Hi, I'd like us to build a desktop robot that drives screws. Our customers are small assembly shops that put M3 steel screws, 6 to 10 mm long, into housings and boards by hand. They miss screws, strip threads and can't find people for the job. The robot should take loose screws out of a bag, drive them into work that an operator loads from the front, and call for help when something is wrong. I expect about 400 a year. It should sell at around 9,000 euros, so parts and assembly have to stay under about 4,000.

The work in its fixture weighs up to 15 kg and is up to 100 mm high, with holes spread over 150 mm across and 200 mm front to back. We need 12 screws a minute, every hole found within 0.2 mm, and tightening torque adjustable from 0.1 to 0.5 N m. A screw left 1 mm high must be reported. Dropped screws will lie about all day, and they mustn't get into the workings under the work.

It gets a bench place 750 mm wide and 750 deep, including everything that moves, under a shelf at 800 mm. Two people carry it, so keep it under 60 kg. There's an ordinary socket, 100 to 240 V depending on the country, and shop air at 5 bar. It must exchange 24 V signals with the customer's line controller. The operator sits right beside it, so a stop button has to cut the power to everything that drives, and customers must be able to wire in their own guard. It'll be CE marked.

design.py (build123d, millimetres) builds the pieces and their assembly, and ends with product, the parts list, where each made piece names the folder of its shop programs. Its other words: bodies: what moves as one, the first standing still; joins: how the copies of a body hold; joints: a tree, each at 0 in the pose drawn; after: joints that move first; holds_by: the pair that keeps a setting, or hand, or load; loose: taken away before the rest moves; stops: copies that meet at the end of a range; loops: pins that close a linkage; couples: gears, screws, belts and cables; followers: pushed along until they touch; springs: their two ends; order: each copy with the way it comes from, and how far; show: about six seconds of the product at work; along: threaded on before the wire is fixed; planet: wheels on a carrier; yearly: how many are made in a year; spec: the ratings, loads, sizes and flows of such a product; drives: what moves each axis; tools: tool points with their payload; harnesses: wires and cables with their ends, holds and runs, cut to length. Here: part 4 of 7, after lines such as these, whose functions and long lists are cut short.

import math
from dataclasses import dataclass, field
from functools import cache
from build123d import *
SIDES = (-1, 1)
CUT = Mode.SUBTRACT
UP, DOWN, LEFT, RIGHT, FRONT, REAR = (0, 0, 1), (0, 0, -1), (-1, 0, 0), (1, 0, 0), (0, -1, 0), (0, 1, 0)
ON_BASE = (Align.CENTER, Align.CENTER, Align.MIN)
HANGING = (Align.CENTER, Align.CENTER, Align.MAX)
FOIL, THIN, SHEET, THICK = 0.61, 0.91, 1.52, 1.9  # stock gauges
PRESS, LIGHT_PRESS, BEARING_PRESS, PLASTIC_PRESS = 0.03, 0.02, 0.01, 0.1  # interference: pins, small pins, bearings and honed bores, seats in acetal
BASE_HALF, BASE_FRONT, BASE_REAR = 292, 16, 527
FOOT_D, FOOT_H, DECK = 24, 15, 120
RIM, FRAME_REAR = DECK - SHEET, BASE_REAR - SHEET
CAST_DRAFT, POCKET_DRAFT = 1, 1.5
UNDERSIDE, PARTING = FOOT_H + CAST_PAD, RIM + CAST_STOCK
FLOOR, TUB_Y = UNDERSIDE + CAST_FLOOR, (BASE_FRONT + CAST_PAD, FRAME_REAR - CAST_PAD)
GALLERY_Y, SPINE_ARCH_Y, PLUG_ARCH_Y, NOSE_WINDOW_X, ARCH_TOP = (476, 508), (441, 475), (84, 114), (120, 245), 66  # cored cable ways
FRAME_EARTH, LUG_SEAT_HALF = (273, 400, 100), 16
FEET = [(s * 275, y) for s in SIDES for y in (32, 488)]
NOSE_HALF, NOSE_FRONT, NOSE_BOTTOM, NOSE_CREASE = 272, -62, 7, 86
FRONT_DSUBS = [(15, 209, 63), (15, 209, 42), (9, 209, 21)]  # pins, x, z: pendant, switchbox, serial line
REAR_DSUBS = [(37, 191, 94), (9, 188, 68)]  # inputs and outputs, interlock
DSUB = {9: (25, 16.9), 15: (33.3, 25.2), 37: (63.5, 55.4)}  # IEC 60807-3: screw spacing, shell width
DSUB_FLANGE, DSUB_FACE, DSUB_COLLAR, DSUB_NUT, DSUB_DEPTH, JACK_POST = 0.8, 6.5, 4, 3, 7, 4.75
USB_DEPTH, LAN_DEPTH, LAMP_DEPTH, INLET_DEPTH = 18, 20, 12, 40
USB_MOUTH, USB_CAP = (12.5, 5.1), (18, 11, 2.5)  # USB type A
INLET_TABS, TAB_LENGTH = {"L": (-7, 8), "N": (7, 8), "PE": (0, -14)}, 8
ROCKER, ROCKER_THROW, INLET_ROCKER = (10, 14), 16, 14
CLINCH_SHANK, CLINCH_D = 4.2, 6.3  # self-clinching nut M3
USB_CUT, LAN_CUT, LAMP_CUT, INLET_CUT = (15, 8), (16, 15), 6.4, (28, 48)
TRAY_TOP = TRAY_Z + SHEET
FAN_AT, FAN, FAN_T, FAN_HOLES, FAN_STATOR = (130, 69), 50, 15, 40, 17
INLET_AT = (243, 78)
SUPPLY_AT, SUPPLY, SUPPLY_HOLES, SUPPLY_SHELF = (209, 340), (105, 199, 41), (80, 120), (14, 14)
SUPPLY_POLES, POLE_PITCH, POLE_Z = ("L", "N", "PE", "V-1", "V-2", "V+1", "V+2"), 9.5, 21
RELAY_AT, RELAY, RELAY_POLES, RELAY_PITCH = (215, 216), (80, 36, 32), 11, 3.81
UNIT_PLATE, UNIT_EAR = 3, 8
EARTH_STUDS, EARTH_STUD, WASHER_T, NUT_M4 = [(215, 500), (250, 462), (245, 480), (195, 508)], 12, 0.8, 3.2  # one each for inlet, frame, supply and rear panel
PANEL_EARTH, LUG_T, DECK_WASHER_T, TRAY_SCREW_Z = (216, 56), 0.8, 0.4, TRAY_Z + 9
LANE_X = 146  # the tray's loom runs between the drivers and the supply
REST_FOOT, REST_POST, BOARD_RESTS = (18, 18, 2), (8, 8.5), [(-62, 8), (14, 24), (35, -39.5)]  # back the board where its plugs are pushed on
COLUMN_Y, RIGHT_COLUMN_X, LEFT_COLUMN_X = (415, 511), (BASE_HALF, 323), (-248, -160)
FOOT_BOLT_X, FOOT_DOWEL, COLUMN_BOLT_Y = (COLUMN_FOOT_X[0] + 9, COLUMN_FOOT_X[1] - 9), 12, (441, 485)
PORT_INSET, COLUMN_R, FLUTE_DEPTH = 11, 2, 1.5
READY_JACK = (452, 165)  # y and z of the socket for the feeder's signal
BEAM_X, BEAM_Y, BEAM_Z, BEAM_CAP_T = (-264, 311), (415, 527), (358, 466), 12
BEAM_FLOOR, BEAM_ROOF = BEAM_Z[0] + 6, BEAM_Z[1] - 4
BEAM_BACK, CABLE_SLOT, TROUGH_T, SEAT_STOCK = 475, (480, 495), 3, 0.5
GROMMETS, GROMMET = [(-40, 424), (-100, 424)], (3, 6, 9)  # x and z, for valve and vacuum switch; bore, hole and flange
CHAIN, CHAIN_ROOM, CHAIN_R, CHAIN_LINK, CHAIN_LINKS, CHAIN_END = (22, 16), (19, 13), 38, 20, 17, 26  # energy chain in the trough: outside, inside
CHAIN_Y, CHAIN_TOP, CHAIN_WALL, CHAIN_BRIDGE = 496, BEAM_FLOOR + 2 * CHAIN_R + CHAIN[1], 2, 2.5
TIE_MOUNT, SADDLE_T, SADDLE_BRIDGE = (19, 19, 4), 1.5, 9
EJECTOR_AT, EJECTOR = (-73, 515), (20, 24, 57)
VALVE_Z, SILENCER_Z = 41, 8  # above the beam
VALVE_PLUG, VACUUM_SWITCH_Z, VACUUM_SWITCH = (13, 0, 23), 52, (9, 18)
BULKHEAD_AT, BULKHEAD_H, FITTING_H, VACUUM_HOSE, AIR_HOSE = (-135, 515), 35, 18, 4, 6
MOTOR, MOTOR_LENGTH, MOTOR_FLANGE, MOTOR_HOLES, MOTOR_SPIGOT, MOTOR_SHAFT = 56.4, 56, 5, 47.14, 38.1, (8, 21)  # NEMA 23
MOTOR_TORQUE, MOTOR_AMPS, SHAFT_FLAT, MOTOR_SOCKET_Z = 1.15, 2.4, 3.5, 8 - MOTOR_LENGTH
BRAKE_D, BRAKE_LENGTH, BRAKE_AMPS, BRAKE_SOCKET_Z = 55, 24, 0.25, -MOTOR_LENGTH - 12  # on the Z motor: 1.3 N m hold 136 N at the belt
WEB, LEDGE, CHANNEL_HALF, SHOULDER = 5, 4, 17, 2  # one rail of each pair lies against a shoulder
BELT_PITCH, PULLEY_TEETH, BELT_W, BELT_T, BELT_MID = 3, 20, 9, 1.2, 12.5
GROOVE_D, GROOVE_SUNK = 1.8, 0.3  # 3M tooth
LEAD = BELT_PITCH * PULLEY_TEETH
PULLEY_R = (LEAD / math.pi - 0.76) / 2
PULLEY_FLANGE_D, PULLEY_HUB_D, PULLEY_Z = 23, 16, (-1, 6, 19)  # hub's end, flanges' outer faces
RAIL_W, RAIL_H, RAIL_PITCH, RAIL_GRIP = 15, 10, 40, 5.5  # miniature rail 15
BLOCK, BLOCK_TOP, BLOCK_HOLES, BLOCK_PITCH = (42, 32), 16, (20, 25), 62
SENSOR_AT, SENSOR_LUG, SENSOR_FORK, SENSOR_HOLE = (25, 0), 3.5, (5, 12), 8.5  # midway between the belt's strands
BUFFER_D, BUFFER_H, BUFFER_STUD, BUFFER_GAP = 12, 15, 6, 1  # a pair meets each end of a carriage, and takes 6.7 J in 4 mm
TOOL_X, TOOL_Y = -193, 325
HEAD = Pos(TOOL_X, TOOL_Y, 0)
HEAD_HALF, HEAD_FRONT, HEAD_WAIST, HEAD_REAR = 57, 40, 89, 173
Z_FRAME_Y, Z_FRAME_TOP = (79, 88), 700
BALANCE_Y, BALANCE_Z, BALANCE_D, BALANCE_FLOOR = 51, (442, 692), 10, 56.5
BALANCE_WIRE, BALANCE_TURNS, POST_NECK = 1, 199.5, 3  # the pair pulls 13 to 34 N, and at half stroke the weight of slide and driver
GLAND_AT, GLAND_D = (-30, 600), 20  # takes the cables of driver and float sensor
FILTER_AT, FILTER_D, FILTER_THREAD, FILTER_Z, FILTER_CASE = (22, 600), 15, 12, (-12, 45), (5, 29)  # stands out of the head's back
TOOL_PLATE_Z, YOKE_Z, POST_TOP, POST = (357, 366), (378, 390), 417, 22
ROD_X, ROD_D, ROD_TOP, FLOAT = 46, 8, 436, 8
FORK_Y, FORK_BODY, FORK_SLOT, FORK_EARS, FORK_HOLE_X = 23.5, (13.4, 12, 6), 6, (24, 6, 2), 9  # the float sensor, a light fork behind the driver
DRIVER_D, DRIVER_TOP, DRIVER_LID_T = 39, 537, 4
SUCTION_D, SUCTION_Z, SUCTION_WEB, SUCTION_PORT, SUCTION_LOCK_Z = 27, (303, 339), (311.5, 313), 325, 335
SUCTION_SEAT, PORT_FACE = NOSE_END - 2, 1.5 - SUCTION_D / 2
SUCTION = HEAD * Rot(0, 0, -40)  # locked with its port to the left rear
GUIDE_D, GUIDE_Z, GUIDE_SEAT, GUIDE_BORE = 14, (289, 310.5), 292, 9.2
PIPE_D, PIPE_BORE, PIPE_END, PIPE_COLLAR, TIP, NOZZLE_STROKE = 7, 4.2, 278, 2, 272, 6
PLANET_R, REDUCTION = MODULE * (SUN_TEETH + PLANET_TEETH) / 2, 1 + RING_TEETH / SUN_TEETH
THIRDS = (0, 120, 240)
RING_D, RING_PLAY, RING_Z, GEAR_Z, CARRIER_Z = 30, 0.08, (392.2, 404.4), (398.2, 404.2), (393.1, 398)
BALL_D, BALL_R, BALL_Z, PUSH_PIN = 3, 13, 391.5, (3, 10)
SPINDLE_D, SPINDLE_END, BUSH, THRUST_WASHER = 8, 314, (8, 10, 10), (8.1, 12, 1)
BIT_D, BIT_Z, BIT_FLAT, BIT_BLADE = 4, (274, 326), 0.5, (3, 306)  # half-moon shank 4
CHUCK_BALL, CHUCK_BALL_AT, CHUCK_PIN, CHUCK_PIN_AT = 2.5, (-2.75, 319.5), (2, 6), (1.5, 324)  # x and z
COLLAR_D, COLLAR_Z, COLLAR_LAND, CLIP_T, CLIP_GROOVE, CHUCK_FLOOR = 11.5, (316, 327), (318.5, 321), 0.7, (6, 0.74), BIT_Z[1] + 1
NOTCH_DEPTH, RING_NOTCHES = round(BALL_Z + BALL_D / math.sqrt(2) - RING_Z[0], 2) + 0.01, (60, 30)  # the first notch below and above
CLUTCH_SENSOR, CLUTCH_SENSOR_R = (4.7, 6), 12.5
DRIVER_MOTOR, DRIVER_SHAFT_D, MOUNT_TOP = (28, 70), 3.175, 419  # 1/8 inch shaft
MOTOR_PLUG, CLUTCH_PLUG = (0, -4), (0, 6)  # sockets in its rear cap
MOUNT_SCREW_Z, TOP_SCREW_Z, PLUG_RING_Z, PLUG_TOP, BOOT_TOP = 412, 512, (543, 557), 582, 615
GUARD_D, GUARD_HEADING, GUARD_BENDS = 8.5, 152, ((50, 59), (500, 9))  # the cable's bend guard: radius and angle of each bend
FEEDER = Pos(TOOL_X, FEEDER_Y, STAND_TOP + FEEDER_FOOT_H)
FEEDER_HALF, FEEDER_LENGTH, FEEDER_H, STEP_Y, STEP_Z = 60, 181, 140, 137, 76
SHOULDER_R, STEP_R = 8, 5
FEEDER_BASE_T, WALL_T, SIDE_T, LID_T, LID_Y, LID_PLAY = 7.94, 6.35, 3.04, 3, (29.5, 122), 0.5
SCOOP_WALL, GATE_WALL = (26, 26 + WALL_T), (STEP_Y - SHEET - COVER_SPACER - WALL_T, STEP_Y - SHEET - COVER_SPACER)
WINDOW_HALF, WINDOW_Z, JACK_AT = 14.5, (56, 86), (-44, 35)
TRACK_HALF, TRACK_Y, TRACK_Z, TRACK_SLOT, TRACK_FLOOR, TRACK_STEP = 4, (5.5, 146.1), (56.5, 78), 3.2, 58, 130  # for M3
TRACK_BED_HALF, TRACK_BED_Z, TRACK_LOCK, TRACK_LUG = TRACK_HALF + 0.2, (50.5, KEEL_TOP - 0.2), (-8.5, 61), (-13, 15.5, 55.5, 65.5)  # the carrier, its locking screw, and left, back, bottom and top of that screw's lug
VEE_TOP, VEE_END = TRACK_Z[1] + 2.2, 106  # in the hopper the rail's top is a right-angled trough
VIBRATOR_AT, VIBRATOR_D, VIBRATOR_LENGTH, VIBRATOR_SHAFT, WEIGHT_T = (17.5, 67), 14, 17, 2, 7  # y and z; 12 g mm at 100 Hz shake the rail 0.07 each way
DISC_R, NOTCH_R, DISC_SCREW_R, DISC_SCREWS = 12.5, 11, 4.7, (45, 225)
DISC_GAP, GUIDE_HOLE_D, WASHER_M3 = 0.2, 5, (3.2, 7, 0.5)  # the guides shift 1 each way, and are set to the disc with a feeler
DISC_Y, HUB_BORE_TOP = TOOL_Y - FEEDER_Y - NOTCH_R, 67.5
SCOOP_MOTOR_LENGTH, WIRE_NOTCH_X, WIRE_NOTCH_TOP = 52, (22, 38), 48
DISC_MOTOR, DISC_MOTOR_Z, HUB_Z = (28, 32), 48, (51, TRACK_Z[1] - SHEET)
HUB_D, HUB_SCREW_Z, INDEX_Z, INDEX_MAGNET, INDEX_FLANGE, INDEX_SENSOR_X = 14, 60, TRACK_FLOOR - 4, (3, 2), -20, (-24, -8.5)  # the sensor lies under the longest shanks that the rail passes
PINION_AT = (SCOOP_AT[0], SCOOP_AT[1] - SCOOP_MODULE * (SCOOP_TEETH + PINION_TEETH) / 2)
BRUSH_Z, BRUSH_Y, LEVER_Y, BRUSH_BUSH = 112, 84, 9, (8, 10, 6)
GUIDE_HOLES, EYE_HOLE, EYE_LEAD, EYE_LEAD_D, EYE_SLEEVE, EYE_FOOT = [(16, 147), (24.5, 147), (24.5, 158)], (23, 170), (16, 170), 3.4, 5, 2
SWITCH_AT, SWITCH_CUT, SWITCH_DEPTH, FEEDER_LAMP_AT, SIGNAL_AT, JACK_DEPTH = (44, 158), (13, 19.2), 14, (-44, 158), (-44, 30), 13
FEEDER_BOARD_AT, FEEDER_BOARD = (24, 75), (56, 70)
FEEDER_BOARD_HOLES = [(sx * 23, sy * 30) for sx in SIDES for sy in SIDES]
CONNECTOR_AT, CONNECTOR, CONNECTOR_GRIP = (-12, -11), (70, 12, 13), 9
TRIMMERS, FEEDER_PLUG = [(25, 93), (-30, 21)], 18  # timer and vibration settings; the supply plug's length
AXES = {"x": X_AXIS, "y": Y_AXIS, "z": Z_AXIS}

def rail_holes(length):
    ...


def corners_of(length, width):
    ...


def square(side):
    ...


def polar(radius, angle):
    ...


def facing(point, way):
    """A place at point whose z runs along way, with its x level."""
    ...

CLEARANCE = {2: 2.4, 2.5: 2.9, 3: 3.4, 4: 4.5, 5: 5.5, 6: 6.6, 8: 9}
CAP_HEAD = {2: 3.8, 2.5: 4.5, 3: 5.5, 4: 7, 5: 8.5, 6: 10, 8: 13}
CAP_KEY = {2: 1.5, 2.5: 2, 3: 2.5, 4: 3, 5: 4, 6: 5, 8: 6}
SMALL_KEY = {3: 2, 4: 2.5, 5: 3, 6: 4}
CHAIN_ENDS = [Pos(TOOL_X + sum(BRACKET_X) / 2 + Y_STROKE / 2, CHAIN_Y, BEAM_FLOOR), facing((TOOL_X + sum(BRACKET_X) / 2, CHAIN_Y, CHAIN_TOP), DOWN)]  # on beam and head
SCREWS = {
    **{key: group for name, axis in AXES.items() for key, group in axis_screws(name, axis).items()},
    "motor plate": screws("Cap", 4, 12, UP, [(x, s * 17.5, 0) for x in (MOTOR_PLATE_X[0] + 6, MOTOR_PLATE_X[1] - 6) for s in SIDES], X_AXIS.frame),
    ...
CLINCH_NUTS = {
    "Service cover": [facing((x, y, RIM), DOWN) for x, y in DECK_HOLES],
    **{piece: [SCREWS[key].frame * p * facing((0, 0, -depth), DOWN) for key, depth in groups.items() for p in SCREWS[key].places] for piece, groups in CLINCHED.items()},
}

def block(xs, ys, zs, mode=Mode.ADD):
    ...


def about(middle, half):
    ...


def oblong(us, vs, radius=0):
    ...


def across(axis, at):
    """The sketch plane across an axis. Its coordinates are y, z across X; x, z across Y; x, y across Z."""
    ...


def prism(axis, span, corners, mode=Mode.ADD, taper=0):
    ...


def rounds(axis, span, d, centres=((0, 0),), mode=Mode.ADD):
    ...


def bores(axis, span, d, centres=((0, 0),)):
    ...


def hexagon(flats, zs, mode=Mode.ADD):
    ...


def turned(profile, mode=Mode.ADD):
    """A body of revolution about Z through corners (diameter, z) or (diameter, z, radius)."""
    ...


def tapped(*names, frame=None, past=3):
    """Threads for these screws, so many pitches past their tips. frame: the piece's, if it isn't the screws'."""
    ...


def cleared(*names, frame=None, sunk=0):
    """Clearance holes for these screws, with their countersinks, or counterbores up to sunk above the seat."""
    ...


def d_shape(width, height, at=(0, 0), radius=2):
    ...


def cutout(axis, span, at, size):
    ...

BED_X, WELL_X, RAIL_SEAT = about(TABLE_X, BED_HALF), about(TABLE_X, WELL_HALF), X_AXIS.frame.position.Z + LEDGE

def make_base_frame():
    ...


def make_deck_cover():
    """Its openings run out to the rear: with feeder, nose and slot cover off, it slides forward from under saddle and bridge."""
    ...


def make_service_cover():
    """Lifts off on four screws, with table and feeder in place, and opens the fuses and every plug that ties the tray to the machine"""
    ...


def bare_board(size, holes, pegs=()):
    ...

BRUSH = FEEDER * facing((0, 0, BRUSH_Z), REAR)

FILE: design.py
def make_disc_guide():
    """Turned over, it serves the other side; the two meet behind the pickup point and keep the screw in its notch"""
    zs, inner, (front, rear) = about(0, SHEET / 2), TRACK_HALF + 1, (STEP_Y + 4, FEEDER_LENGTH - STEP_R)
    with BuildPart() as part:
        prism("Z", zs, [(inner, front, 1.5), (30, front, 1.5), (30, rear, 1.5), (DISC_GAP, rear), (DISC_GAP, DISC_Y), (inner, DISC_Y)])
        bores("Z", zs, 2 * (DISC_R + DISC_GAP), [(0, DISC_Y)])
        bores("Z", zs, GUIDE_HOLE_D, [*GUIDE_HOLES, EYE_HOLE, EYE_LEAD])
    return part.part


def make_feeder_board():
    return bare_board(FEEDER_BOARD, FEEDER_BOARD_HOLES)


# ---- Bought: fasteners and machine elements
@cache
def make_screw(kind, d, length):
    tip = [(0, -length), (0.76 * d, -length), (d, 0.12 * d - length)]
    if kind == "Cap":
        head, key, top = [(d, 0), (CAP_HEAD[d], 0), (CAP_HEAD[d], 0.9 * d), (0.9 * CAP_HEAD[d], d)], CAP_KEY[d], d
    elif kind == "Button":
        head, key, top = [(d, 0), (1.9 * d, 0), (1.9 * d, 0.3 * d, 0.25 * d), (0.9 * d, 0.55 * d)], SMALL_KEY[d], 0.55 * d
    elif kind == "Wafer":
        head, key, top = [(d, 0), (2 * d, 0), (2 * d, 0.15 * d), (1.8 * d, 0.27 * d)], d / 2, 0.27 * d
    elif kind == "Flat":
        head, key, top = [(d, -0.62 * d), (2.24 * d, 0)], SMALL_KEY[d], 0
    else:
        head, key, top = [(d, 0)], d / 2, 0
    with BuildPart() as part:
        turned([*tip, *head, (0, top)])
        hexagon(key, (top - 0.4 * d, top), CUT)
    return part.part


def tube(bore, outside, length):
    with BuildPart() as part:
        rounds("Z", (0, length), outside)
        bores("Z", (0, length), bore)
    return part.part


def make_lock_nut():
    with BuildPart() as part:
        hexagon(8, (0, 4.7))
        turned([(0, 4.7), (7.5, 4.7), (6.4, 6.2), (0, 6.2)])
        bores("Z", (0, 6.2), 5)
    return part.part


def chamfered_pin(d, length, edge):
    with BuildPart() as part:
        rounds("Z", (0, length), d)
        chamfer(part.edges().filter_by(GeomType.CIRCLE), edge)
    return part.part


def ball(d):
    with BuildPart() as part:
        Sphere(d / 2)
    return part.part


def make_spindle_clip():
    with BuildPart() as part:
        add(tube(6, 12, CLIP_T))
        block((0, 6), about(0, 2.6), (0, CLIP_T), CUT)
    return part.part


def make_flanged_bush():
    with BuildPart() as part:
        turned([(BUSH[0], 1 - BUSH[2]), (BUSH[1], 1 - BUSH[2]), (BUSH[1], 0), (15, 0), (15, 1), (BUSH[0], 1)])
    return part.part


def make_rubber_foot():
    with BuildPart() as part:
        turned([(0, -8), (6, -8), (6, 0), (FOOT_D, 0), (FOOT_D, FOOT_H, 1.5), (0, FOOT_H)])
    return part.part


def make_buffer():
    with BuildPart() as part:
        turned([(0, -BUFFER_STUD), (4, -BUFFER_STUD), (4, 0), (BUFFER_D, 0), (BUFFER_D, BUFFER_H, 1.5), (0, BUFFER_H)])
    return part.part

def make_cable_chain():
    """Moulded links with a bar inside and outside the bend, from the end on the beam round to the end on the head, which rolls them off onto the trough's floor."""
    foot, top = (p.position.X + CHAIN_END / 2 for p in CHAIN_ENDS)
    bend, middle = (CHAIN_LINKS * CHAIN_LINK - math.pi * CHAIN_R + foot + top) / 2, (BEAM_FLOOR + CHAIN_TOP) / 2

    def pivot(run):
        """The place of the joint that lies so far along the chain."""
        arc = min(max(run - (bend - foot), 0), math.pi * CHAIN_R)
        return Pos(bend, CHAIN_Y, middle) * Rot(0, -math.degrees(arc / CHAIN_R), 0) * Pos(run - (bend - foot) - arc, 0, -CHAIN_R)

    with BuildPart() as part:
        for (width, height), mode in ((CHAIN, Mode.ADD), (CHAIN_ROOM, CUT)):
            with BuildSketch(across("Y", CHAIN_Y)):
                for s, how in ((1, Mode.ADD), (-1, CUT)):
                    SlotCenterPoint((top, middle), (bend, middle), 2 * CHAIN_R + s * height, mode=how)
            extrude(amount=width / 2, both=True, mode=mode)
        for x, z in ((top, CHAIN_TOP), (foot, middle)):
            block((2 * top - bend - 2 * CHAIN_R, x), about(CHAIN_Y, CHAIN[0]), (BEAM_FLOOR, z), CUT)
        with Locations([pivot(k * CHAIN_LINK) for k in range(1, CHAIN_LINKS)]):
            Box(CHAIN_LINK / 2, CHAIN_ROOM[0], CHAIN[1] + 2, mode=CUT)
    return part.part


def make_chain_end():
    """A fork for the chain's last link and a tongue to which the cables are tied."""
    fork = (CHAIN_END / 2 - 8, CHAIN_END / 2)
    with BuildPart() as part:
        block(fork, about(0, CHAIN[0] / 2), (0, CHAIN[1]))
        block(fork, about(0, CHAIN_ROOM[0] / 2), (CHAIN_WALL, CHAIN[1]), CUT)
        Box(CHAIN_END, 8, CHAIN_WALL, align=ON_BASE)
        Box(7, 8, CHAIN_BRIDGE, align=ON_BASE)
        Box(4, 8, 1.5, align=ON_BASE, mode=CUT)
        cleared("chain foot")
    return part.part


def make_spacer(length):
    with BuildPart() as part:
        hexagon(5.5, (0, length))
        rounds("Z", (-5, 0), 3)
        bores("Z", (length - 5.5, length), 3)
    return part.part


def rail_section(play):
    half = [(RAIL_W / 2 + play, 0), (RAIL_W / 2 + play, 5.5), (RAIL_W / 2 - 1.2 + play, 6.3), (RAIL_W / 2 - 1.2 + play, 7.3), (RAIL_W / 2 + play, 8.1), (RAIL_W / 2 + play, RAIL_H + play)]
    return half + [(-y, z) for y, z in half[::-1]]


def make_rail(length):
    with BuildPart() as part:
        prism("X", about(0, length / 2), rail_section(0))
        with Locations([(x, 0, RAIL_H) for x in rail_holes(length)]):
            CounterBoreHole(1.75, 3, RAIL_H - RAIL_GRIP)
    return part.part


BLOCK_THREADS = [(a * BLOCK_HOLES[0] / 2, b * BLOCK_HOLES[1] / 2) for a in SIDES for b in SIDES]


def make_guide_block():
    """Steel body between two ball-return caps, each with a wiper and a grease hole."""
    with BuildPart() as part:
        for half, inset in ((BLOCK[0] / 2 - 7.5, 0), (BLOCK[0] / 2 - 1.5, 0.4), (BLOCK[0] / 2, 1)):
            prism("X", about(0, half), oblong(about(0, BLOCK[1] / 2 - inset), (4, BLOCK_TOP - inset)))
        prism("X", about(0, BLOCK[0] / 2), rail_section(0.04), CUT)
        for s in SIDES:
            bores("X", (s * (BLOCK[0] / 2 - 4), s * BLOCK[0] / 2), 2, [(0, (RAIL_H + BLOCK_TOP) / 2)])
        bores("Z", (BLOCK_TOP - 4.5, BLOCK_TOP), 3, BLOCK_THREADS)
    return part.part


def make_axis_motor():
    with BuildPart() as part:
        prism("Z", (-MOTOR_LENGTH, 0), oblong(about(0, MOTOR / 2), about(0, MOTOR / 2), 4))
        for x, y in square(MOTOR):
            prism("Z", (-MOTOR_LENGTH, -MOTOR_FLANGE), oblong(about(x, 9.5), about(y, 9.5), 4), CUT)
        for s in SIDES:  # the laminations lie a little below the end caps
            block((s * (MOTOR / 2 - 0.4), s * MOTOR), about(0, MOTOR), (15 - MOTOR_LENGTH, -11), CUT)
            block(about(0, MOTOR), (s * (MOTOR / 2 - 0.4), s * MOTOR), (15 - MOTOR_LENGTH, -11), CUT)
        block((MOTOR / 2 - 5.5, MOTOR / 2), about(0, 7.6), about(MOTOR_SOCKET_Z, 3), CUT)  # JST XH 5
        rounds("Z", (0, 1.6), MOTOR_SPIGOT)
        bores("Z", (-MOTOR_FLANGE, 0), 5, square(MOTOR_HOLES))
        bores("Z", (6 - MOTOR_LENGTH, 1.6), MOTOR_SHAFT[0] + 0.06)
    return part.part


def make_brake_motor():
    """The axis motor with a spring-set brake behind its rear cap."""
    with BuildPart() as part:
        add(make_axis_motor())
        rounds("Z", (-MOTOR_LENGTH - BRAKE_LENGTH, -MOTOR_LENGTH), BRAKE_D)
        block((0, MOTOR / 2), about(0, 5), about(BRAKE_SOCKET_Z, 4))
        block((MOTOR / 2 - 5, MOTOR / 2), about(0, 3.1), about(BRAKE_SOCKET_Z, 2.4), CUT)  # JST PH 2
    return part.part


def make_axis_motor_shaft():
    d, length = MOTOR_SHAFT
    with BuildPart() as part:
        rounds("Z", (6.1 - MOTOR_LENGTH, length), d)
        block((SHAFT_FLAT, d), about(0, d), (3, length), CUT)
        block(about(0, d), (SHAFT_FLAT, d), (3, length), CUT)
    return part.part


def toothed_rim():
    _, low, high = PULLEY_Z
    rounds("Z", (low, high), 2 * PULLEY_R)
    bores("Z", (low, high), GROOVE_D, [polar(PULLEY_R - GROOVE_SUNK, 360 * k / PULLEY_TEETH) for k in range(PULLEY_TEETH)])
    for zs in ((low, low + 1), (high - 1, high)):
        rounds("Z", zs, PULLEY_FLANGE_D)


def make_drive_pulley():
    with BuildPart() as part:
        toothed_rim()
        rounds("Z", PULLEY_Z[:2], PULLEY_HUB_D)
        bores("Z", PULLEY_Z[::2], MOTOR_SHAFT[0])
        for axis in "XY":
            bores(axis, (0, PULLEY_HUB_D / 2), 3, [(0, sum(PULLEY_Z[:2]) / 2)])
    return part.part


def make_idler_pulley():
    _, low, high = PULLEY_Z
    with BuildPart() as part:
        toothed_rim()
        bores("Z", (low, high), 9.5)
        for zs in ((low, low + 5), (high - 5, high)):
            bores("Z", zs, 11 - BEARING_PRESS)
    return part.part


def make_belt(span):
    def tooth(run):
        """The middle of the tooth that lies so far along the pitch line from the pulley's top."""
        lap, along = divmod(run, span + LEAD / 2)
        x, y = polar(PULLEY_R - GROOVE_SUNK, 90 - 360 * max(along - span, 0) / LEAD)
        x += min(along, span)
        return (span - x, -y) if lap else (x, y)

    with BuildPart() as part:
        with BuildSketch(across("Z", BELT_MID)):
            with Locations((span / 2, 0)):
                SlotCenterToCenter(span, 2 * (PULLEY_R + BELT_T))
                SlotCenterToCenter(span, 2 * PULLEY_R, mode=CUT)
            with Locations([tooth(run) for run in range(0, round(2 * span + LEAD), BELT_PITCH)]):
                Circle(GROOVE_D / 2 - 0.05)
        extrude(amount=BELT_W / 2, both=True)
    return part.part


def make_spring_post(reach):
    with BuildPart() as part:
        turned([(0, -6), (4, -6), (4, 0), (6, 0), (6, reach - 1), (POST_NECK, reach - 1), (POST_NECK, reach + 1), (5, reach + 1), (5, reach + 2.5), (0, reach + 2.5)])
    return part.part


def coil_spring(wire, outside, length, turns):
    """A compression spring as fitted, with ground ends."""
    pitch = length / turns
    with BuildPart() as part:
        with BuildLine():
            path = Helix(pitch, length, (outside - wire) / 2)
        with BuildSketch(Plane(path @ 0, z_dir=path % 0)):
            Circle(wire / 2)
        sweep(is_frenet=True)
        Box(2 * outside, 2 * outside, length, align=ON_BASE, mode=Mode.INTERSECT)
    return part.part


def make_balance_spring():
    """From post to post, with an eye round each."""
    length, r = BALANCE_Z[1] - BALANCE_Z[0], (BALANCE_D - BALANCE_WIRE) / 2
    eye = r - (BALANCE_WIRE + POST_NECK) / 2
    pitch = (length - 2 * (eye + r)) / BALANCE_TURNS
    with BuildPart() as part:
        with BuildLine():
            coils = [Helix(pitch, pitch / 2, r, (0, 0, eye + r + k * pitch / 2), mode=Mode.PRIVATE).rotate(Axis.Z, 90 + 180 * k) for k in range(round(2 * BALANCE_TURNS))]
            add(coils)
            Spline((r, 0, eye), coils[0] @ 0, tangents=(UP, coils[0] % 0))
            Spline(coils[-1] @ 1, (r, 0, length - eye), tangents=(coils[-1] % 1, UP))
            for z, s in ((eye, -1), (length - eye, 1)):
                hook = ThreePointArc((r, 0, z), (0, 0, z + s * r), (-0.8 * r, 0, z - s * 0.6 * r))
        with BuildSketch(Plane(hook @ 1, z_dir=hook % 1)):
            Circle(BALANCE_WIRE / 2)
        sweep()
    return part.part


def make_driver_motor():
    """Its driver, in the rear cap, brakes it on the signal of the clutch's sensor and passes that signal on."""
    with BuildPart() as part:
        rounds("Z", (0, DRIVER_MOTOR[1]), DRIVER_MOTOR[0])
        rounds("Z", (-2, 0), 9.96)
        bores("Z", (-2, DRIVER_MOTOR[1] - 15), DRIVER_SHAFT_D + 0.06)
        cutout("Z", about(DRIVER_MOTOR[1], 5), MOTOR_PLUG, (14.2, 4.8))  # JST PH 6
        cutout("Z", about(DRIVER_MOTOR[1], 4), CLUTCH_PLUG, (6.4, 3.8))  # JST ZH 3
        bores("Z", (0, 5), 3, [(0, s * 9.5) for s in SIDES])
    return part.part


def make_bit():
    """Cross point number 1 on a half-moon shank with a groove for the chuck's ball."""
    (low, high), (blade, neck) = BIT_Z, BIT_BLADE
    with BuildPart() as part:
        turned([(0, low), (1, low), (blade, low + 2), (blade, neck), (BIT_D - 0.03, neck + 2), (BIT_D - 0.03, high), (0, high)])
        for a in range(0, 360, 90):
            with Locations(Rot(0, 0, a) * Pos(0.35, 0.35, low)):
                Box(3, 3, 4, align=Align.MIN, mode=CUT)
        block((BIT_FLAT - 0.03, BIT_D), about(0, BIT_D), (CHUCK_PIN_AT[1] - CHUCK_PIN[0] / 2, high), CUT)
        with Locations((0, 0, CHUCK_BALL_AT[1])):
            Torus(-CHUCK_BALL_AT[0], CHUCK_BALL / 2 + 0.03, mode=CUT)
    return part.part


def make_scoop_motor():
    with BuildPart() as part:
        rounds("Z", (-SCOOP_MOTOR_LENGTH, 0), 25)
        rounds("Z", (0, 2.5), 7)
        bores("Z", (-15, 2.5), 4.06)
        bores("Z", (-5, 0), 3, [(s * 8.5, 0) for s in SIDES])
    return part.part


def flatted_shaft(d, zs, flat):
    with BuildPart() as part:
        rounds("Z", zs, d)
        block((flat, d), about(0, d), (4, zs[1]), CUT)
    return part.part


def make_disc_motor():
    side, length = DISC_MOTOR
    with BuildPart() as part:
        prism("Z", (-length, 0), oblong(about(0, side / 2), about(0, side / 2), 2))
        rounds("Z", (0, 2), 22)
        bores("Z", (5 - length, 2), 5.06)
        bores("Z", (-3.5, 0), 2.5, square(23))
    return part.part


def make_brush():
    with BuildPart() as part:
        block(about(0, 3), (3, 11), about(BRUSH_Y, 21))
        block(about(0, 1.5), (11, BRUSH_Z - VEE_TOP - 2.5), about(BRUSH_Y, 20))
        tapped("brush", frame=BRUSH, past=2)
    return part.part


# ---- Bought: electrics and air
def make_home_sensor():
    with BuildPart() as part:
        block((-5, SENSOR_FORK[0]), about(0, 4), (0, SENSOR_LUG))
        block(SENSOR_FORK, about(0, 5.5), (0, 15))
        block(SENSOR_FORK, about(0, 1.5), (6, 15), CUT)
        rounds("Z", (-WEB, 1), SENSOR_HOLE - 0.2, [(sum(SENSOR_FORK) / 2, 0)])  # locates it, and brings its socket through the web
        block(about(sum(SENSOR_FORK) / 2, 1.9), about(0, 3.2), (-WEB, 4 - WEB), CUT)  # JST ZH 3
        bores("Z", (0, SENSOR_LUG), 3.2)
    return part.part


def make_index_sensor():
    """Its nut locks it against the bracket"""
    seat = INDEX_FLANGE - INDEX_SENSOR_X[0]
    with BuildPart() as part:
        rounds("Z", (0, INDEX_SENSOR_X[1] - INDEX_SENSOR_X[0]), 5)
        hexagon(8, (seat - 2.5, seat))
    return part.part


def make_float_sensor():
    """Lies on the yoke with its fork over the rear edge"""
    (width, length, height), front = FORK_BODY, -FORK_EARS[1] / 2
    with BuildPart() as part:
        Box(*FORK_EARS, align=ON_BASE)
        block(about(0, width / 2), (front + FORK_EARS[1], front + length), (0, height))
        Box(width - 3, FORK_EARS[1], height, align=ON_BASE)
        block(about(0, FORK_SLOT / 2), (front + length - FORK_SLOT, front + length), (0, height), CUT)
        cutout("Z", about(height, 4), (0, 0), (6.4, 3.8))  # JST ZH 3
        bores("Z", (0, FORK_EARS[2]), 3.2, [(s * FORK_HOLE_X, 0) for s in SIDES])
    return part.part


def dsub_insert(pins, mode):
    """The insulator's nose, and its collar, which is caught between the two shells."""
    prism("Z", (0, DSUB_FACE), d_shape(DSUB[pins][1] - 1, 7.1, radius=1.6), mode)
    prism("Z", (-DSUB_COLLAR, 0), d_shape(DSUB[pins][1] + 1, 9, radius=1.6), mode)


def make_dsub(pins):
    """Its flange lies behind the panel and has a nut for each jack post."""
    spacing, shell = DSUB[pins]
    nuts = [(s * spacing / 2, 0) for s in SIDES]
    with BuildPart() as part:
        prism("Z", (0, DSUB_FLANGE), oblong(about(0, spacing / 2 + 3), about(0, 6.25), 1))
        prism("Z", (-DSUB_DEPTH, 0), d_shape(shell + 2, 10))
        prism("Z", (DSUB_FLANGE, DSUB_FACE), d_shape(shell, 7.9))
        dsub_insert(pins, CUT)
        rounds("Z", (-DSUB_NUT, 0), 5, nuts)
        bores("Z", (-DSUB_NUT, DSUB_FLANGE), 3, nuts)
    return part.part


def make_dsub_insulator(pins):
    rows = [((k - (n - 1) / 2) * 2.76, y) for n, y in (((pins + 1) // 2, 1.42), (pins // 2, -1.42)) for k in range(n)]
    with BuildPart() as part:
        dsub_insert(pins, Mode.ADD)
        bores("Z", (2, DSUB_FACE), 1.1, rows)
    return part.part


def make_jack_post():
    with BuildPart() as part:
        hexagon(JACK_POST, (0, JACK_POST))
        rounds("Z", (-5, 0), 3)
        bores("Z", (1, JACK_POST), 2.8)
    return part.part


def snap_body(cut, depth, bezel):
    """A body that snaps into a cut-out in sheet: bezel in front, a barb on each side behind."""
    block(about(0, cut[0] / 2 + 1), about(0, cut[1] / 2 + 1), (0, bezel))
    block(about(0, cut[0] / 2 - 0.1), about(0, cut[1] / 2 - 0.1), (-depth, 0))
    for s in SIDES:
        prism("Y", about(0, 2), [(s * (cut[0] / 2 - 0.1), -SHEET), (s * (cut[0] / 2 + 0.4), -SHEET), (s * (cut[0] / 2 - 0.1), -SHEET - 4)])


def make_usb_socket():
    with BuildPart() as part:
        snap_body(USB_CUT, USB_DEPTH, 1)
        cutout("Z", (-8, 1), (0, 0), USB_MOUTH)
        block(about(0, 5.5), (0.1, 1.9), (-8, 0.5))
    return part.part


def make_usb_cap():
    width, height, thick = USB_CAP
    with BuildPart() as part:
        prism("Z", (1, 1 + thick), oblong(about(0, width / 2), about(0, height / 2), 1))
        block(*(about(0, (side + PLASTIC_PRESS) / 2) for side in USB_MOUTH), (-5, 1))
        block(about(0, 5.6), (0, USB_MOUTH[1]), (-5, 1), CUT)  # clears the tongue
    return part.part


def make_lan_socket():
    with BuildPart() as part:
        snap_body(LAN_CUT, LAN_DEPTH, 1)
        block(about(0, 5.95), (-2.5, 4.5), (-13, 1), CUT)  # RJ45
        block(about(0, 3.1), (-5.5, -2.5), (-13, 1), CUT)
    return part.part


def rocker_well(y):
    block(about(0, ROCKER[0] / 2 + 0.1), about(y, ROCKER[1] / 2 + 1.2), (-4, 2), CUT)
    bores("X", about(0, ROCKER[0] / 2 + 0.9), 2.06, [(y, 0)])


def make_mains_inlet():
    with BuildPart() as part:
        snap_body(INLET_CUT, INLET_DEPTH, 2)
        for x, y in INLET_TABS.values():
            block(about(x, 3.15), about(y, 0.4), (-INLET_DEPTH - TAB_LENGTH, -INLET_DEPTH))
        prism("Z", (-15, 2), [(-12.2, -20), (12.2, -20), (12.2, -8.5), (7.5, -3.7), (-7.5, -3.7), (-12.2, -8.5)], CUT)  # IEC 60320 C14
        for x, y in ((-7, -14), (7, -14), (0, -10)):
            block(about(x, 1), about(y, 2), (-15, -2))
        block(about(0, 10), (-1.5, 4), (2, 3))  # fuse drawer
        rocker_well(INLET_ROCKER)
    return part.part


def make_feeder_switch():
    with BuildPart() as part:
        snap_body(SWITCH_CUT, SWITCH_DEPTH, 2)
        rocker_well(0)
    return part.part


def make_rocker():
    front, rear = about(0, ROCKER[1] / 2)
    with BuildPart() as part:
        prism("X", about(0, ROCKER[0] / 2), [(front, -3), (rear, -1), (rear, 5), (0, 3.5), (front, 3)])
        rounds("X", about(0, ROCKER[0] / 2 + 0.8), 2)
    return part.part


def make_lamp():
    with BuildPart() as part:
        turned([(0, -LAMP_DEPTH), (LAMP_CUT - 0.1, -LAMP_DEPTH), (LAMP_CUT - 0.1, -SHEET - 3), (LAMP_CUT + 0.6, -SHEET), (LAMP_CUT - 0.1, -SHEET), (LAMP_CUT - 0.1, 0),
                (8, 0), (8, 1), (5.5, 1), (5.5, 4, 2.5), (0, 4)])
    return part.part


def make_fan():
    """Frame, with the stator on four struts."""
    with BuildPart() as part:
        prism("Z", (0, FAN_T), oblong(about(0, FAN / 2), about(0, FAN / 2), 4))
        bores("Z", (0, FAN_T), FAN - 3)
        for a in (0, 90):
            Box(FAN - 2, 2, 1.5, rotation=(0, 0, a), align=ON_BASE)
        rounds("Z", (0, FAN_T - 3), FAN_STATOR)
        bores("Z", (0, FAN_T), 4, square(FAN_HOLES))
    return part.part


def make_fan_rotor():
    with BuildPart() as part:
        rounds("Z", (2, FAN_T - 0.5), FAN_STATOR + 7)
        with Locations([Rot(0, 0, a) * Pos(17, 0, FAN_T / 2 + 1) * Rot(40, 0, 0) for a in range(0, 360, 72)]):
            Box(14, 12, 1)
        rounds("Z", (0, FAN_T), FAN - 4.5, mode=Mode.INTERSECT)
        bores("Z", (0, FAN_T - 2.9), FAN_STATOR + 0.1)
    return part.part


POLES = {name: (((len(SUPPLY_POLES) - 1) / 2 - k) * POLE_PITCH, SUPPLY[1] / 2 - 2, POLE_Z) for k, name in enumerate(SUPPLY_POLES)}


def make_power_supply():
    """Closed case with vents, and a shelf for its terminals."""
    shelf = (SUPPLY[1] / 2 - SUPPLY_SHELF[0], SUPPLY[1] / 2)
    with BuildPart() as part:
        Box(*SUPPLY, align=ON_BASE)
        block(about(0, SUPPLY[0] / 2 - 2), shelf, (SUPPLY_SHELF[1], SUPPLY[2]), CUT)
        with Locations((0, -10, SUPPLY[2])), GridLocations(28, 12, 3, 13):
            Box(22, 4, 1, align=HANGING, mode=CUT)
        bores("Z", (0, 6), 3, corners_of(*SUPPLY_HOLES))
    return part.part


def make_supply_terminals():
    with BuildPart() as part:
        block(about(0, len(POLES) * POLE_PITCH / 2), (SUPPLY[1] / 2 - SUPPLY_SHELF[0], SUPPLY[1] / 2 - 2), (SUPPLY_SHELF[1], POLE_Z + 8))
        for x, y, z in POLES.values():
            block(about(x, 2.5), (y - 8, y), about(z, 2.5), CUT)
        bores("Z", (POLE_Z + 6, POLE_Z + 8), 6, [(x, y - 5) for x, y, _ in POLES.values()])
    return part.part


def make_safety_relay():
    """A boxed unit on a plate with two ears; its screw terminals take the wires from above."""
    length, width, height = RELAY
    poles = [(k - (RELAY_POLES - 1) / 2) * RELAY_PITCH for k in range(RELAY_POLES)]
    with BuildPart() as part:
        Box(length, width, UNIT_PLATE, align=ON_BASE)
        prism("Z", (0, height - 10), oblong(about(0, length / 2 - UNIT_EAR), about(0, width / 2), 1.5))
        Box((RELAY_POLES + 1) * RELAY_PITCH, 10, height, align=ON_BASE)
        bores("Z", (height - 9, height), 3, [(x, 0) for x in poles])
        bores("Y", (-5, -3), 3, [(x, height - 5) for x in poles])
        bores("Z", (0, UNIT_PLATE), CLEARANCE[3], [(s * (length - UNIT_EAR) / 2, 0) for s in SIDES])
    return part.part


def make_clinch_nut():
    with BuildPart() as part:
        turned([(3, -0.9), (CLINCH_SHANK, -0.9), (CLINCH_SHANK, 0), (CLINCH_D, 0), (CLINCH_D, 1.5), (3, 1.5)])
    return part.part


def make_earth_stud():
    with BuildPart() as part:
        turned([(0, 0), (4, 0), (4, EARTH_STUD - 0.5), (3.1, EARTH_STUD), (0, EARTH_STUD)])
    return part.part


def toothed_washer(bore, outside, thickness):
    """Its teeth bite through plating and paint."""
    with BuildPart() as part:
        add(tube(bore, outside, thickness))
        with PolarLocations(outside / 2, 8):
            Box((outside - bore) / 2, outside / 8, thickness, align=ON_BASE, mode=CUT)
    return part.part


def hex_nut(d, flats, height):
    with BuildPart() as part:
        hexagon(flats, (0, height))
        bores("Z", (0, height), d)
    return part.part


def make_grommet():
    bore, neck, flange = GROMMET
    with BuildPart() as part:
        turned([(bore, -TROUGH_T - 1.5), (flange, -TROUGH_T - 1.5, 1), (flange, -TROUGH_T), (neck, -TROUGH_T), (neck, 0), (flange, 0), (flange, 1.5, 1), (bore, 1.5)])
    return part.part


def make_driver_socket():
    with BuildPart() as part:
        turned([(0, -9), (16, -9), (16, 0), (19, 0), (19, 6), (16, 6), (16, 14), (0, 14)])
    return part.part


def guard_root(mode):
    """The bend guard's neck and collar inside the plug"""
    rounds("Z", (PLUG_TOP - 5, PLUG_TOP), 9, mode=mode)
    hexagon(11, (PLUG_TOP - 5, PLUG_TOP - 2), mode)


def make_driver_plug():
    face, shoulder = PLUG_RING_Z[0] + 8, PLUG_RING_Z[1]
    with BuildPart() as part:
        turned([(0, face), (17, face), (17, face + 2), (14, face + 2), (14, shoulder), (19.5, shoulder), (19.5, PLUG_TOP - 8, 2), (15, PLUG_TOP - 5), (15, PLUG_TOP, 1), (0, PLUG_TOP)])
        guard_root(CUT)
    return part.part


def make_plug_ring():
    """Draws the plug's collar down onto the socket."""
    low, high = PLUG_RING_Z
    with BuildPart() as part:
        turned([(16, low), (22, low, 0.5), (22, high, 0.5), (14, high), (14, low + 10), (17, low + 10), (17, low + 8), (16, low + 8)])
    return part.part


def guard_path():
    with BuildLine(Plane((0, 0, BOOT_TOP), (*polar(1, GUARD_HEADING), 0), (*polar(1, GUARD_HEADING - 90), 0))) as path:
        rise = JernArc((0, 0), (0, 1), GUARD_BENDS[0][0], -GUARD_BENDS[0][1])
        JernArc(rise @ 1, rise % 1, GUARD_BENDS[1][0], -GUARD_BENDS[1][1])
    return path.wire()


def make_cable_guard():
    """Holds the cable up and away from the head, and carries the vacuum hose at its tip."""
    path = guard_path()
    with BuildPart() as part:
        with BuildSketch(across("Z", BOOT_TOP)):
            Circle(GUARD_D / 2)
        sweep(path=path)
        turned([(0, PLUG_TOP), (12, PLUG_TOP), (9.5, BOOT_TOP), (0, BOOT_TOP)])
        guard_root(Mode.ADD)
    return part.part


def make_cable_gland():
    with BuildPart() as part:
        hexagon(24, (0, 4))
        turned([(0, -8), (GLAND_D, -8), (GLAND_D, 6), (23.5, 6), (23.5, 18), (17, 25), (0, 25)])
        bores("Z", (-8, 25), 8.5)
        bores("Z", (-8, 8), 15)
    return part.part


def make_board_rest():
    with BuildPart() as part:
        Box(*REST_FOOT, align=ON_BASE)
        Cylinder(REST_POST[0] / 2, REST_POST[1], align=ON_BASE)
    return part.part


def make_tie_mount():
    with BuildPart() as part:
        Box(*TIE_MOUNT[:2], 1.5, align=ON_BASE)
        Box(8, 6, TIE_MOUNT[2], align=ON_BASE)
        block(about(0, 2), about(0, 3), (1.5, 3), CUT)
    return part.part


def make_tie_saddle():
    with BuildPart() as part:
        prism("Z", (0, SADDLE_T), oblong((-4, SADDLE_BRIDGE + 4), about(0, 4), 1))
        block(about(SADDLE_BRIDGE, 4), about(0, 3), (0, TIE_MOUNT[2]))
        block(about(SADDLE_BRIDGE, 2), about(0, 3), (SADDLE_T, 3), CUT)
        bores("Z", (0, SADDLE_T), CLEARANCE[3])
    return part.part


def push_in_fitting(hose):
    with BuildPart() as part:
        hexagon(hose + 4, (0, 11))
        turned([(0, -4), (5, -4), (5, 0), (hose + 3, 0), (hose + 3, FITTING_H - 3), (hose + 2, FITTING_H - 3), (hose + 2, FITTING_H), (0, FITTING_H)])
        bores("Z", (-4, FITTING_H), 2.5)
        bores("Z", (FITTING_H - 15, FITTING_H), hose)
    return part.part


def make_bulkhead_fitting():
    with BuildPart() as part:
        turned([(0, -9), (12, -9), (12, 8), (11, 8), (11, BULKHEAD_H, 1), (0, BULKHEAD_H)])
        bores("Z", (-9, BULKHEAD_H), 3)
        for zs in ((-9, 6), (BULKHEAD_H - 15, BULKHEAD_H)):
            bores("Z", zs, VACUUM_HOSE)
    return part.part


def make_vacuum_filter():
    """Two push-in ends, one with a bulkhead thread, and the porous element between them"""
    (inner, outer), (low, high) = FILTER_Z, FILTER_CASE
    with BuildPart() as part:
        turned([(0, inner), (FILTER_THREAD, inner), (FILTER_THREAD, 0), (FILTER_D - 5, 0), (FILTER_D - 5, high), (FILTER_D, high), (FILTER_D, outer - 3), (8, outer - 3), (8, outer), (0, outer)])
        hexagon(FILTER_D + 1, (0, low))
        bores("Z", FILTER_Z, 3)
        for zs in ((inner, inner + 14), (outer - 14, outer)):
            bores("Z", zs, VACUUM_HOSE)
    return part.part


def make_vacuum_switch():
    """Tells the controller that a screw shuts the mouthpiece"""
    d, length = VACUUM_SWITCH
    with BuildPart() as part:
        turned([(1.5, -4), (5, -4), (5, 0), (d, 0), (d, length), (0, length), (0, 2), (1.5, 2)])
        cutout("Z", about(length, 4), (0, 0), (6.4, 3.8))  # JST ZH 3
    return part.part


def make_ejector():
    half = EJECTOR[0] / 2
    with BuildPart() as part:
        prism("Z", (0, EJECTOR[2]), oblong(about(0, half), about(0, EJECTOR[1] / 2), 1.5))
        bores("Z", (EJECTOR[2] - 5, EJECTOR[2]), 5)  # vacuum port
        bores("Z", (SILENCER_Z, EJECTOR[2]), 2.5)
        bores("X", (-1, half), 5, [(0, SILENCER_Z)])  # exhaust port
        bores("Y", (EJECTOR[1] / 2 - 5, EJECTOR[1] / 2), 5, [(0, VALVE_Z), (0, VACUUM_SWITCH_Z)])  # supply port and gauge port
        bores("Y", (0, EJECTOR[1] / 2), 1, [(0, VALVE_Z), (0, VACUUM_SWITCH_Z)])
        bores("X", (half - 7, half), 3, [(s * 6, VALVE_Z - 19) for s in SIDES])
        bores("Z", (0, 6), 3, [(s * 6, -4) for s in SIDES])
    return part.part


def make_solenoid_valve():
    with BuildPart() as part:
        prism("Z", (0, 10), oblong(about(0, 12), (-26, 13), 2))
        turned([(0, 10), (24, 10), (24, 38, 2), (13, 38), (13, 45, 3), (0, 45)])
        block((0, VALVE_PLUG[0]), about(0, 3.3), about(VALVE_PLUG[2], 4))
        block((VALVE_PLUG[0] - 5, VALVE_PLUG[0]), about(0, 2.4), about(VALVE_PLUG[2], 3.1), CUT)  # JST PH 2
        bores("Z", (0, 10), CLEARANCE[3], [(s * 6, -19) for s in SIDES])
    return part.part


def make_silencer():
    with BuildPart() as part:
        turned([(3, -4), (5, -4), (5, 0), (9, 0), (9, 5), (13, 5), (13, 41, 2), (0, 41), (0, 36), (3, 36)])
    return part.part


def panel_jack(d, bore, reach):
    with BuildPart() as part:
        turned([(0, -JACK_DEPTH), (d - 1, -JACK_DEPTH), (d - 1, -8), (d, -8), (d, 0), (d + 2, 0), (d + 2, 2), (bore, 2), (bore, -reach), (0, -reach)])
    return part.part


def make_feeder_plug():
    with BuildPart() as part:
        turned([(0, -7.5), (5.5, -7.5), (5.5, 2), (10, 2), (10, 12), (6, FEEDER_PLUG), (0, FEEDER_PLUG)])
    return part.part


def make_trimmer():
    with BuildPart() as part:
        turned([(0, -6), (6, -6), (6, 0), (8, 0), (8, 1), (4, 1), (4, 2.5), (0, 2.5)])
        block(about(0, 2), about(0, 0.4), (1.5, 2.5), CUT)
    return part.part


def make_feeder_connector():
    with BuildPart() as part:
        Box(*CONNECTOR, align=ON_BASE)
        fillet(part.edges(), 3)
        with Locations([(s * 22, 0, CONNECTOR[2]) for s in SIDES]):
            CounterBoreHole(CLEARANCE[3] / 2, 3, CONNECTOR[2] - CONNECTOR_GRIP)
    return part.part


def make_vibrator():
    with BuildPart() as part:
        block((0, 2), about(VIBRATOR_AT[0], 7), (TRACK_BED_Z[0], TRACK_Z[1] - 4))
        rounds("X", (0, VIBRATOR_LENGTH), VIBRATOR_D, [VIBRATOR_AT])
        bores("X", (4, VIBRATOR_LENGTH), VIBRATOR_SHAFT + 0.06, [VIBRATOR_AT])
        bores("X", (0, 2), CLEARANCE[3], [(p.position.Y, p.position.Z) for p in SCREWS["vibrator"].places])
    return part.part


def make_vibrator_weight():
    zs = (VIBRATOR_LENGTH + 0.5, VIBRATOR_LENGTH + 0.5 + WEIGHT_T)
    with BuildPart() as part:
        rounds("Z", zs, VIBRATOR_D)
        block(about(0, VIBRATOR_D), (VIBRATOR_SHAFT, VIBRATOR_D), zs, CUT)
        rounds("Z", (4.1, zs[1]), VIBRATOR_SHAFT)
    return part.part


def make_screw_eye():
    with BuildPart() as part:
        block((-11, 4), about(0, 4), (0, EYE_FOOT))
        block((-11, -4), about(0, 4), (0, 9))
        rounds("Z", (-EYE_SLEEVE, 0), EYE_LEAD_D - 0.2, [(EYE_LEAD[0] - EYE_HOLE[0], 0)])  # leads the wires through guide and cover
        bores("Z", (0, EYE_FOOT), 3.2)
    return part.part


# ---- Places
def on_axes(local):
    """One place on each belt axis; local gives it in that axis's frame."""
    return [axis.frame * local(axis) for axis in AXES.values()]


def screw_copies(kind, d, length):
    return [g.frame * p * make_screw(kind, d, length) for g in SCREWS.values() if (g.kind, g.d, g.length) == (kind, d, length) for p in g.places]


def copies(piece, places):
    return [place * piece for place in places]


def on_front(at):
    return facing((at[0], NOSE_FRONT, at[1]), FRONT)


def on_rear(at):
    return Plane((at[0], BASE_REAR, at[1]), LEFT, REAR).location


DSUBS = [(pins, panel(at) * Pos(0, 0, -SHEET - DSUB_FLANGE)) for panel, sockets in ((on_front, FRONT_DSUBS), (on_rear, REAR_DSUBS)) for pins, *at in sockets]
AT_MOTOR, AT_PULLEY = on_axes(lambda a: Pos(0, 0, -WEB)), on_axes(lambda a: Pos())
AT_IDLER, AT_CLAMP = on_axes(lambda a: Pos(a.span, 0)), on_axes(lambda a: a.clamp)
AT_BEARINGS = [p * Pos(0, 0, z) for p in AT_IDLER for z in (PULLEY_Z[1], PULLEY_Z[2] - 5)]
AT_SUPPLY, AT_RELAY, AT_FAN = Pos(*SUPPLY_AT, TRAY_TOP), Pos(*RELAY_AT, TRAY_TOP), facing((FAN_AT[0], FRAME_REAR, FAN_AT[1]), FRONT)
AT_EARTH = [*(Pos(x, y, TRAY_TOP) for x, y in EARTH_STUDS), facing((PANEL_EARTH[0], FRAME_REAR, PANEL_EARTH[1]), FRONT), Pos(FRAME_EARTH)]
AT_GROMMETS = [facing((x, BEAM_Y[1], z), REAR) for x, z in GROMMETS]
AT_RODS = [HEAD * Pos(s * ROD_X, 0) for s in SIDES]
AT_FLOAT_SENSOR = HEAD * Pos(0, FORK_Y, YOKE_Z[1])
AT_PLANETS = [HEAD * Rot(0, 0, a) * Pos(PLANET_R, 0) for a in THIRDS]
AT_BALLS = [HEAD * Pos(*polar(BALL_R, a + RING_NOTCHES[0]), BALL_Z) for a in THIRDS]
AT_CLUTCH_SENSOR = HEAD * Rot(0, 0, RING_NOTCHES[1]) * Pos(CLUTCH_SENSOR_R, 0, RING_Z[1] + 0.3)
AT_EJECTOR, AT_BULKHEAD = Pos(*EJECTOR_AT, BEAM_Z[1]), Pos(*BULKHEAD_AT, BEAM_Z[1])
AT_FITTINGS = [SUCTION * facing((PORT_FACE, 0, SUCTION_PORT), LEFT), AT_EJECTOR * Pos(0, 0, EJECTOR[2])]

AT_FILTER, AT_VACUUM_SWITCH = HEAD * facing((FILTER_AT[0], HEAD_REAR, FILTER_AT[1]), REAR), AT_EJECTOR * facing((0, EJECTOR[1] / 2, VACUUM_SWITCH_Z), REAR)
AT_TIE_SADDLE = HEAD * Plane((0, DRIVER_D / 2, TOP_SCREW_Z), UP, REAR).location
AT_GLAND = HEAD * facing((GLAND_AT[0], HEAD_REAR, GLAND_AT[1]), REAR)
BED_WALL = Pos(BED_X[1], 0, PARTING) * Rot(0, -POCKET_DRAFT, 0)
MOUNTED_ON = {
    "Base frame": {"plug well": Pos(WELL_X[1] - 13, sum(PLUG_ARCH_Y) / 2, FLOOR), "tunnel": Pos(40, sum(GALLERY_Y) / 2, FLOOR), "gallery": Pos(-75, sum(GALLERY_Y) / 2, FLOOR),
                   "spine": Pos(FOOT_BOLT_X[1] - 22, sum(SPINE_ARCH_Y) / 2, FLOOR),
                   **{name: BED_WALL * facing((0, y, z - PARTING), RIGHT) for name, y, z in (("bed low", 175, 48), ("bed front", 195, 80), ("bed middle", 315, 80), ("bed rear", 410, 80))}},
    "Control tray": {name: Pos(LANE_X, y, TRAY_TOP) * Rot(0, 0, 90) for name, y in (("lane front", 255), ("lane middle", 345), ("lane rear", 450))},
    "Front panel": {name: Pos(95, y, NOSE_BOTTOM + SHEET) for name, y in (("usb", -49), ("lan", -29))},
    "Beam": {"trough": Pos(-70, CHAIN_Y, BEAM_FLOOR)},
    "Z frame": {"z frame": HEAD * Plane((-8, Z_FRAME_Y[1], 570), UP, REAR).location},
    "Head back": {"head": Plane((TOOL_X - 28, TOOL_Y + HEAD_REAR - SHEET, 510), UP, FRONT).location},
    "Scoop wall": {"scoop wall": FEEDER * facing((0, SCOOP_WALL[0], 19), FRONT)},
    "Step cover": {"step cover": FEEDER * facing((0, FEEDER_LENGTH - SHEET, 58), FRONT)},
}
TIE_MOUNTS = {name: place for places in MOUNTED_ON.values() for name, place in places.items()}
AT_VALVE = AT_EJECTOR * facing((EJECTOR[0] / 2, 0, VALVE_Z), RIGHT)
AT_JACK = FEEDER * facing((JACK_AT[0], 0, JACK_AT[1]), FRONT)
AT_SIGNALS = [FEEDER * facing((SIGNAL_AT[0], FEEDER_LENGTH, SIGNAL_AT[1]), REAR), facing((LEFT_COLUMN_X[0] + FLUTE_DEPTH, *READY_JACK), LEFT)]
AT_TRIMMERS, BEHIND_SHEET = [FEEDER * facing((x, 0, z), FRONT) for x, z in TRIMMERS], facing((0, 0, -SHEET), DOWN)
AT_ROCKERS = [on_rear(INLET_AT) * Pos(0, INLET_ROCKER), FEEDER * Pos(*SWITCH_AT, STEP_Z)]
AT_SCOOP_MOTOR = FEEDER * facing((PINION_AT[0], SCOOP_WALL[1], PINION_AT[1]), FRONT)
AT_VIBRATOR = FEEDER * facing((TRACK_BED_HALF, *VIBRATOR_AT), RIGHT)
AT_FEEDER_BOARD = FEEDER * Pos(*FEEDER_BOARD_AT, FEEDER_BASE_T)
NOZZLE_SPRING_Z = (GUIDE_SEAT + PIPE_COLLAR, SUCTION_WEB[0])

if __name__ == "__main__":
    assembly = Compound(children=[
        make_base_frame(),  # Base frame-1
        *copies(make_rubber_foot(), [facing((x, y, FOOT_H), DOWN) for x, y in FEET]),  # Rubber foot
        make_deck_cover(),  # Deck cover-1
        make_service_cover(),  # Service cover-1
        *copies(make_clinch_nut(), [p for places in CLINCH_NUTS.values() for p in places]),  # Clinch nut
        *copies(toothed_washer(3.2, 6, DECK_WASHER_T), [p * Pos(0, 0, -DECK_WASHER_T) for key in ("deck", "service") for p in SCREWS[key].places]),  # Deck lock washer
